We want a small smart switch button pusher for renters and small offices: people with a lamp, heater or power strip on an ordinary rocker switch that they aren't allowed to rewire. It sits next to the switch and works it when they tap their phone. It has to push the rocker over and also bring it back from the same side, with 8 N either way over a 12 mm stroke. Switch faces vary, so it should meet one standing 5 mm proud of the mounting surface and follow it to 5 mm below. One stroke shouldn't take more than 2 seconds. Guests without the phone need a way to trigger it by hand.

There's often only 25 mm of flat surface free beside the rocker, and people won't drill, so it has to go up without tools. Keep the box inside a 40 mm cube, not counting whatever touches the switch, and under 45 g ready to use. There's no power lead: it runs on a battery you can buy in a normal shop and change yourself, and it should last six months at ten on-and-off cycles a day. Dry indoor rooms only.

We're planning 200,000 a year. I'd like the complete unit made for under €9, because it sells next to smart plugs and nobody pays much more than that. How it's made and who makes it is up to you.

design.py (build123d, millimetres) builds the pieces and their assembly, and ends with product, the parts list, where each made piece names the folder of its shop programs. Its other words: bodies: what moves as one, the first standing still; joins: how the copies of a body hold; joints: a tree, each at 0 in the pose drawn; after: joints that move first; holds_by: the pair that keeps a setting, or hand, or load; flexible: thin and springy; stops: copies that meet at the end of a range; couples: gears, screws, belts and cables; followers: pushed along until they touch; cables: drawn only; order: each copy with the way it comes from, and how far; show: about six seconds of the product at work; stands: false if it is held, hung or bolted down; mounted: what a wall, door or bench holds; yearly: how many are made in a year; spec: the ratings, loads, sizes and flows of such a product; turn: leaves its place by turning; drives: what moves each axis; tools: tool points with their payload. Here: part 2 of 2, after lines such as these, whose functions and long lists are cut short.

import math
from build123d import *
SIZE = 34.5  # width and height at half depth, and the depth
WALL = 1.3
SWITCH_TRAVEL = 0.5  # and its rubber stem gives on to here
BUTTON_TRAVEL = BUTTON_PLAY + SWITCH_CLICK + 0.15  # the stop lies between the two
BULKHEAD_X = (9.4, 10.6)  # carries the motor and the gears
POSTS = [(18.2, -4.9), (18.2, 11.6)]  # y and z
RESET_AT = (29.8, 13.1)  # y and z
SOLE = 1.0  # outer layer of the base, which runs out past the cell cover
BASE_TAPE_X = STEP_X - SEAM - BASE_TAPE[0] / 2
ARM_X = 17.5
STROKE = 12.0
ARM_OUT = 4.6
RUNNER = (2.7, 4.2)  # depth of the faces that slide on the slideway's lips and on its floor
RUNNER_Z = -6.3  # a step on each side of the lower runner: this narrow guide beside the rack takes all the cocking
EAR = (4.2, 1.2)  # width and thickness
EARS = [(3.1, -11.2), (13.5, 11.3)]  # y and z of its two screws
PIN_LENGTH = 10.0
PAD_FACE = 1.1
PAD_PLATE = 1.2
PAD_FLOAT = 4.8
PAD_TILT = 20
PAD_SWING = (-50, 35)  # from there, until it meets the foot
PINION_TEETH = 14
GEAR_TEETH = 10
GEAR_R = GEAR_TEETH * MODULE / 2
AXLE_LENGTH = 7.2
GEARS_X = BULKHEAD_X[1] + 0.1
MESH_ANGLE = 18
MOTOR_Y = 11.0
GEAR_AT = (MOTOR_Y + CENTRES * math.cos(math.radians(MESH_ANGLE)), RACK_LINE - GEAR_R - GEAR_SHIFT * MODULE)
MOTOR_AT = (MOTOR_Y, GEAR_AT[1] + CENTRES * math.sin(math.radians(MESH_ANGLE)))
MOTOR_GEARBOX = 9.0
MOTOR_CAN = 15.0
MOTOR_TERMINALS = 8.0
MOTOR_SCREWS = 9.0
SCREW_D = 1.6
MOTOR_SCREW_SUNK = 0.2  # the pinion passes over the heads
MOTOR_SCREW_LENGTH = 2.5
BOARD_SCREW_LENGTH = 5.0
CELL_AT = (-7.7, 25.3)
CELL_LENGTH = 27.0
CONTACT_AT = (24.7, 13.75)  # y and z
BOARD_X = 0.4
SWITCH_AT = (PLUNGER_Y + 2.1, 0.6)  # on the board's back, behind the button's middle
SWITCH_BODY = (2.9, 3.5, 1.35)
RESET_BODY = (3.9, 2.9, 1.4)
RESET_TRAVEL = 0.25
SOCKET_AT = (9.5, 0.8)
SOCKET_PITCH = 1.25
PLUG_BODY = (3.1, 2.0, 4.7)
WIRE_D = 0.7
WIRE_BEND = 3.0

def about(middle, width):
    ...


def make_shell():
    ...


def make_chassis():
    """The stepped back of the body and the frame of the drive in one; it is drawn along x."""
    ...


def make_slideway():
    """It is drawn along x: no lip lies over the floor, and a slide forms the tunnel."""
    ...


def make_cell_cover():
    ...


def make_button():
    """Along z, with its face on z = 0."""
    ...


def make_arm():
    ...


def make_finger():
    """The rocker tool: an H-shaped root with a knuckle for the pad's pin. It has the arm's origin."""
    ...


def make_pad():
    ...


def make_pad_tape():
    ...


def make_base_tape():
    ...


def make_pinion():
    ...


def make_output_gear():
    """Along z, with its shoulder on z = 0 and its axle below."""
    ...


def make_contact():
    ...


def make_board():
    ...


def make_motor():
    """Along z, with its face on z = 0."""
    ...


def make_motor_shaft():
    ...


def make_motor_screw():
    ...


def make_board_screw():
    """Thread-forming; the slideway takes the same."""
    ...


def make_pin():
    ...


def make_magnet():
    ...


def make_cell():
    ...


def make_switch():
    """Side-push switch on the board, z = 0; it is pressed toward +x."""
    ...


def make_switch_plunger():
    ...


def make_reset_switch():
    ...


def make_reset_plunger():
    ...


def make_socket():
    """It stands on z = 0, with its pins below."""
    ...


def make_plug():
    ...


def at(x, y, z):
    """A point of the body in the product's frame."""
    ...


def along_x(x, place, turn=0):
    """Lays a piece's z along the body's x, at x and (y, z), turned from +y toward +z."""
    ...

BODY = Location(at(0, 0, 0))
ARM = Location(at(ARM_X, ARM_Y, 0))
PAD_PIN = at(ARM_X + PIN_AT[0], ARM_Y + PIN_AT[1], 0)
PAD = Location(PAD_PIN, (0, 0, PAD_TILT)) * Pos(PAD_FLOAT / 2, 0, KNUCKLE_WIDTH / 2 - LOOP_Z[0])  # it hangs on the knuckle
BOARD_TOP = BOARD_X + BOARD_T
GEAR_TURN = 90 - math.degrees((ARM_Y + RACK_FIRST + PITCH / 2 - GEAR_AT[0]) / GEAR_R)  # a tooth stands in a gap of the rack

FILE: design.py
PINION_TURN = -MESH_ANGLE + 180 / PINION_TEETH - (GEAR_TURN - 180 + MESH_ANGLE) * GEAR_TEETH / PINION_TEETH
FLIP = Rot(180, 0, 0)

if __name__ == "__main__":
    contact, motor_screw, board_screw = make_contact(), make_motor_screw(), make_board_screw()
    assembly = Compound(children=[
        BODY * make_shell(),  # Shell-1
        BODY * make_chassis(),  # Chassis-1
        BODY * make_slideway(),  # Slideway-1
        *[along_x(BULKHEAD_X[1] + EAR[1], ear) * board_screw for ear in EARS],  # Slideway screw
        BODY * make_cell_cover(),  # Cell cover-1
        BODY * Rot(-90, 0, 0) * make_button(),  # Button-1
        Location(at(BASE_TAPE_X, SIZE + SOLE, 0), (-90, 0, 0)) * make_base_tape(),  # Base tape-1
        ARM * make_arm(),  # Arm-1
        ARM * make_finger(),  # Finger-1
        Location(PAD_PIN) * Pos(0, 0, -PIN_LENGTH / 2) * make_pin(),  # Pad pin-1
        PAD * make_pad(),  # Pad-1
        PAD * Location((0, PAD_FACE + PAD_PLATE, 0), (-90, 0, 0)) * make_pad_tape(),  # Pad tape-1
        along_x(BULKHEAD_X[0], MOTOR_AT, 90) * make_motor(),  # Gear motor-1
        along_x(BULKHEAD_X[0], MOTOR_AT, PINION_TURN) * make_motor_shaft(),  # Motor shaft-1
        *[along_x(BULKHEAD_X[1] - MOTOR_SCREW_SUNK, (MOTOR_Y, z)) * motor_screw for z in about(MOTOR_AT[1], MOTOR_SCREWS)],  # Motor screw
        along_x(GEARS_X, MOTOR_AT, PINION_TURN) * make_pinion(),  # Pinion-1
        along_x(GEARS_X, GEAR_AT, GEAR_TURN) * make_output_gear(),  # Output gear-1
        along_x(GEARS_X - AXLE_LENGTH, GEAR_AT) * make_magnet(),  # Magnet-1
        along_x(BOARD_X, (0, 0)) * make_board(),  # Board-1
        *[along_x(BOARD_X, post) * FLIP * board_screw for post in POSTS],  # Board screw
        along_x(BOARD_X, SWITCH_AT) * FLIP * make_switch(),  # Button switch-1
        along_x(BOARD_X, SWITCH_AT) * FLIP * make_switch_plunger(),  # Button switch plunger-1
        along_x(BOARD_TOP, RESET_AT) * make_reset_switch(),  # Reset switch-1
        along_x(BOARD_TOP, RESET_AT) * make_reset_plunger(),  # Reset switch plunger-1
        along_x(BOARD_X, SOCKET_AT) * FLIP * make_socket(),  # Motor socket-1
        along_x(BOARD_X, SOCKET_AT) * FLIP * make_plug(),  # Motor plug-1
        Location(at(BOARD_X, *CONTACT_AT), (0, 0, 180)) * contact,  # Cell contact-1
        Location(at(BOARD_X, CONTACT_AT[0], -CONTACT_AT[1]), (0, 180, 0)) * contact,  # Cell contact-2
        Location(at(*CELL_AT, -CELL_LENGTH / 2)) * make_cell(),  # Cell-1
    ])

MOTOR_NAME = "micro metal gear motor N20, 3 V, 30 rpm, short shaft"
SWITCH_NAME = "tactile switch 3.5 x 2.9, side push, rubber stem, surface mount, 4 N"
RESET_NAME = "tactile switch 3.9 x 2.9 x 2, surface mount, 1.6 N"
FORMING_SCREW = {"bought": "thread-forming screw for plastics 1.6 x 5, low head", "material": "steel", "finish": "zinc steel", "grams": 0.1,
                 "threads": [{"male": True, "d": SCREW_D, "pitch": -0.5, "from": [0, 0, 0], "to": [0, 0, -BOARD_SCREW_LENGTH]}]}
WHITE = "#f4f3f1 plastic"
X, Y, Z, BACK_X, DOWN = [1, 0, 0], [0, 1, 0], [0, 0, 1], [-1, 0, 0], [0, 0, -1]
WIRE_X = BULKHEAD_X[0] - MOTOR_GEARBOX - MOTOR_CAN - 0.6
WIRE_Y = MOTOR_Y - 0.9 - WIRE_BEND
PLUG_X = BOARD_X - 1 - PLUG_BODY[2]
PUSH = 8  # newtons, rated
MOTOR_TORQUE = 60  # N mm, steady

product = {
    "name": "Smart switch button pusher",
    "yearly": 200000,
    "pieces": {
        "Shell": {"folder": "shell", "material": "ABS", "finish": WHITE},
        "Chassis": {"folder": "chassis", "material": "ABS", "finish": WHITE},
        "Slideway": {"folder": "slideway", "material": "PA6", "finish": WHITE},
        "Cell cover": {"folder": "cell_cover", "material": "ABS", "finish": WHITE},
        "Button": {"folder": "button", "material": "ABS", "finish": WHITE},
        "Arm": {"folder": "arm", "material": "acetal (POM)", "finish": WHITE},
        "Finger": {"folder": "finger", "material": "PA6", "finish": WHITE},
        "Pad": {"folder": "pad", "material": "PA6", "finish": WHITE},
        "Base tape": {"folder": "base_tape", "material": "foam", "finish": "white foam"},  # both are double-sided acrylic foam tape
        "Pad tape": {"folder": "pad_tape", "material": "foam", "finish": "white foam"},
        "Pinion": {"folder": "pinion", "material": "stainless steel 420", "finish": "steel"},
        "Output gear": {"folder": "output_gear", "material": "brass C360", "finish": "brass"},
        "Cell contact": {"folder": "cell_contact", "material": "stainless spring steel 301", "finish": "nickel", "flexible": True},
        "Board": {"folder": "board", "material": "FR4", "finish": "green"},
        "Gear motor": {"bought": MOTOR_NAME, "material": "steel", "finish": "zinc steel", "grams": 8.5,
                       "threads": [{"male": False, "d": SCREW_D, "pitch": 0.35, "from": [x, 0, 0], "to": [x, 0, -1.5]} for x in about(0, MOTOR_SCREWS)]},
        "Motor shaft": {"bought": MOTOR_NAME, "material": "steel", "finish": "steel", "grams": 1.1},
        "Motor screw": {"bought": "countersunk precision screw M1.6 x 2.5, head 2.8, with locking patch", "material": "steel", "finish": "zinc steel", "grams": 0.05,
                        "threads": [{"male": True, "d": SCREW_D, "pitch": 0.35, "from": [0, 0, -0.6], "to": [0, 0, -MOTOR_SCREW_LENGTH]}]},
        "Board screw": FORMING_SCREW,
        "Slideway screw": FORMING_SCREW,
        "Pad pin": {"bought": "knurled hinge pin 1.2 x 10, straight knurl in the middle", "material": "stainless steel 304", "finish": "steel", "grams": 0.09},
        "Magnet": {"bought": "neodymium magnet 2 x 2, magnetised across its diameter", "material": "steel", "finish": "nickel", "grams": 0.05},
        "Cell": {"bought": "lithium cell CR2, 3 V, 0.85 Ah", "material": "nickel steel can with filling", "finish": "steel", "grams": 11},
        "Button switch": {"bought": SWITCH_NAME, "material": "PA6", "finish": "steel", "grams": 0.03},
        "Button switch plunger": {"bought": SWITCH_NAME, "material": "PA6", "finish": "black plastic", "grams": 0.005},
        "Reset switch": {"bought": RESET_NAME, "material": "PA6", "finish": "black plastic", "grams": 0.04},
        "Reset switch plunger": {"bought": RESET_NAME, "material": "PA6", "finish": "black plastic", "grams": 0.005},
        "Motor socket": {"bought": "wire-to-board socket 1.25 mm, 2 poles, 1 A", "material": "PA6", "finish": "ivory plastic", "grams": 0.06},
        "Motor plug": {"bought": "wire-to-board plug 1.25 mm, 2 poles, 1 A", "material": "PA6", "finish": "ivory plastic", "grams": 0.04},
    },
    "bodies": {
        "body": ["Chassis-1", "Shell-1"],
        "arm": ["Arm-1", "Finger-1", "Pad pin-1"],
        "pad": ["Pad-1", "Pad tape-1"],
        "output gear": ["Output gear-1", "Magnet-1"],
        "motor shaft": ["Motor shaft-1", "Pinion-1"],
        "button": ["Button-1"],
        "button plunger": ["Button switch plunger-1"],
        "reset plunger": ["Reset switch plunger-1"],
    },
    "joins": [
        ["Chassis-1", "Shell-1", "snap"], ["Cell cover-1", "Shell-1", "snap"], ["Finger-1", "Arm-1", "snap"],
        ["Base tape-1", "Chassis-1", "glue"], ["Pad tape-1", "Pad-1", "glue"],  # the tapes' own adhesive
        ["Magnet-1", "Output gear-1", "glue"], ["Pinion-1", "Motor shaft-1", "glue"], ["Pad pin-1", "Finger-1", "press"],
        ["Motor plug-1", "Motor socket-1", "press"],
        *[[part, "Board-1", "solder"] for part in ("Cell contact-1", "Cell contact-2", "Button switch-1", "Reset switch-1", "Motor socket-1")],
    ],
    "joints": [
        {"name": "arm", "type": "slide", "on": "body", "moves": "arm", "at": at(ARM_X - sum(RUNNER) / 2, GEAR_AT[0], RUNNER_Z), "axis": Y, "range": [-ARM_OUT, STROKE - ARM_OUT]},
        {"name": "output gear", "type": "hinge", "on": "body", "moves": "output gear", "at": at(BULKHEAD_X[0], *GEAR_AT), "axis": X},
        {"name": "motor shaft", "type": "hinge", "on": "body", "moves": "motor shaft", "at": at(BULKHEAD_X[0], *MOTOR_AT), "axis": X},
        {"name": "pad", "type": "turn-slide", "on": "arm", "moves": "pad", "at": PAD_PIN, "axis": X, "about": Z,
         "range": {"slide": [-PAD_FLOAT, 0], "turn": PAD_SWING}, "after": {"pad.turn": -PAD_TILT}, "holds_by": "load"},  # it follows the rocker that it is stuck to
        {"name": "button", "type": "slide", "on": "body", "moves": "button", "at": at(0, WALL / 2, 0), "axis": Y, "range": [0, BUTTON_TRAVEL], "holds_by": "hand"},  # the switch pushes it back, as far as its play
        {"name": "button plunger", "type": "slide", "on": "body", "moves": "button plunger", "at": at(BOARD_X - SWITCH_BODY[2] / 2, *SWITCH_AT), "axis": Y, "range": [0, SWITCH_TRAVEL]},
        {"name": "reset", "type": "slide", "on": "body", "moves": "reset plunger", "at": at(BOARD_TOP + RESET_BODY[2], *RESET_AT), "axis": BACK_X, "range": [0, RESET_TRAVEL]},
    ],
    "stops": [
        {"joint": "arm", "at": -ARM_OUT, "between": ["Arm-1", "Shell-1"]},
        {"joint": "arm", "at": STROKE - ARM_OUT, "between": ["Arm-1", "Chassis-1"]},
        {"joint": "button", "at": 0, "between": ["Button-1", "Shell-1"]},
        {"joint": "button", "at": BUTTON_TRAVEL, "between": ["Button-1", "Board-1"]},  # before the switch bottoms
    ],
    "couples": [
        {"follows": "output gear", "drive": "arm", "ratio": -math.degrees(1 / GEAR_R), "between": ["Output gear-1", "Arm-1"]},
        {"follows": "motor shaft", "drive": "output gear", "ratio": -GEAR_TEETH / PINION_TEETH, "between": ["Pinion-1", "Output gear-1"]},
    ],
    "followers": [{"joint": "button plunger", "between": ["Button switch plunger-1", "Button-1"], "toward": -1}],
    # On a pitch radius of 4.2 mm, with 68 % through two meshes, the journals and the slide: 0.06 N m steady, and 0.08 N m
    # at the current limit; 30 rpm without load. It pulls with a twentieth less.
    "drives": [{"joint": "arm", "by": ["Gear motor-1", "Motor shaft-1"], "rated": 9.7, "peak": 13, "speed": 13, "brake": False}],
    "tools": [{"on": "Finger-1", "at": PAD_PIN, "payload_kg": 0.8}],
    # Supply: one rail, 3 V from the cell through its contacts, resettable fuse F1 (0.75 A) and reverse guard Q1; 0.25 A at most, some microamps asleep.
    # Motor: H-bridge Q2 to Q5 (4 A), through the 1 A socket and these two 28 AWG leads; it brakes the motor by shorting it. The motor would draw 0.6 A
    # at stall: U1's comparator watches the shunt R8 and chops the current at 0.24 A, and U1 stops the motor once that has lasted 0.1 s.
    # The angle sensor U2 and both switches sit on the board and go to inputs of the radio chip U1. There is no brake, fan or stop button.
    "cables": [
        {"d": WIRE_D, "finish": "red plastic", "through": [
            ["body", at(PLUG_X, SOCKET_AT[0] + SOCKET_PITCH / 2, SOCKET_AT[1]), BACK_X],
            ["body", at(WIRE_X + WIRE_BEND, MOTOR_Y, SOCKET_AT[1]), BACK_X],
            ["body", at(WIRE_X, MOTOR_Y, SOCKET_AT[1] - WIRE_BEND), DOWN],
            ["body", at(WIRE_X, MOTOR_Y, MOTOR_AT[1] + MOTOR_TERMINALS / 2 + 0.2), DOWN]]},
        {"d": WIRE_D, "finish": "black plastic", "through": [
            ["body", at(PLUG_X, SOCKET_AT[0] - SOCKET_PITCH / 2, SOCKET_AT[1]), BACK_X],
            ["body", at(WIRE_X + WIRE_BEND, WIRE_Y, SOCKET_AT[1]), BACK_X],
            ["body", at(WIRE_X, WIRE_Y, SOCKET_AT[1] - WIRE_BEND), DOWN],
            ["body", at(WIRE_X, WIRE_Y, MOTOR_AT[1] - MOTOR_TERMINALS / 2 + WIRE_BEND), DOWN],
            ["body", at(WIRE_X, WIRE_Y + WIRE_BEND, MOTOR_AT[1] - MOTOR_TERMINALS / 2), Y]]},
    ],
    "order": [
        {"group": "electronics", "steps": [
            {"put": ["Board-1"]},
            {"put": ["Button switch-1", "Button switch plunger-1"], "from": BACK_X, "travel": 5},
            {"put": ["Reset switch-1", "Reset switch plunger-1"], "from": X, "travel": 5},
            {"put": ["Motor socket-1"], "from": BACK_X, "travel": 6},
            {"put": ["Cell contact-1", "Cell contact-2"], "from": BACK_X, "travel": 6}]},  # soldered in a jig that spaces them as their seats do
        {"group": "gear", "steps": [{"put": ["Output gear-1"]}, {"put": ["Magnet-1"], "from": BACK_X, "travel": 6}]},
        {"group": "slide", "steps": [{"put": ["Slideway-1"]}, {"put": ["Arm-1"], "from": Y, "travel": 22}]},
        {"group": "drive", "steps": [
            {"put": ["Chassis-1"]},
            {"put": ["@electronics"], "from": BACK_X, "travel": 25},
            {"put": ["Board screw-1", "Board screw-2"], "from": BACK_X, "travel": 22},
            {"put": ["Gear motor-1", "Motor shaft-1"], "from": BACK_X, "travel": 32},
            {"put": ["Motor screw-1", "Motor screw-2"], "from": X, "travel": 10},
            {"put": ["Motor plug-1"], "from": BACK_X, "travel": 12},
            {"put": ["Pinion-1"], "from": X, "travel": 10},
            {"put": ["@gear"], "from": X, "travel": 15},
            {"put": ["@slide"], "from": X, "travel": 14},
            {"put": ["Slideway screw-1", "Slideway screw-2"], "from": X, "travel": 12}]},
        {"group": "tool", "steps": [
            {"put": ["Finger-1"]},
            {"put": ["Pad-1"], "from": Y, "travel": 8},
            {"put": ["Pad pin-1"], "from": Z, "travel": 14},
            {"put": ["Pad tape-1"], "from": Y, "travel": 5}]},
        {"put": ["Shell-1"]},
        {"put": ["Button-1"], "from": Y, "travel": 38},
        {"put": ["@drive"], "from": Y, "travel": 38},
        {"put": ["Cell-1"], "from": BACK_X, "travel": 20},
        {"put": ["Cell cover-1"], "from": BACK_X, "travel": 12},
        {"put": ["@tool"], "from": X, "travel": 12},
        {"put": ["Base tape-1"], "from": Y, "travel": 5},
    ],
    "show": [
        {"move": {"button": BUTTON_TRAVEL}, "seconds": 0.3},
        {"move": {"button": 0}, "seconds": 0.3},
        {"move": {"arm": STROKE - ARM_OUT, "pad.turn": PAD_SWING[0]}, "seconds": 1},
        {"move": {"button": BUTTON_TRAVEL}, "seconds": 0.3},
        {"move": {"button": 0}, "seconds": 0.3},
        {"move": {"arm": 0, "pad.turn": -PAD_TILT}, "seconds": 0.9},
        {"move": {"arm": -ARM_OUT, "pad.slide": -PAD_FLOAT / 2}, "seconds": 0.6},
        {"move": {"arm": STROKE - ARM_OUT, "pad.slide": 0}, "seconds": 1.4},
        {"move": {"arm": 0, "pad.turn": 0}, "seconds": 1},
    ],
    "stands": False, "mounted": ["Base tape-1"],  # stuck beside the switch that it works
    "spec": {"grams": 39, "volts": 3,  # the mass is an estimate, with the cell
             "work": [{"drive": "motor shaft", "by": "motor", "out": "arm", "travel": STROKE, "newtons": PUSH, "rated": MOTOR_TORQUE}],
             "loads": [{"on": "Finger-1", "newtons": PUSH, "way": [0, -1, 0], "at": PAD_PIN}]},
}
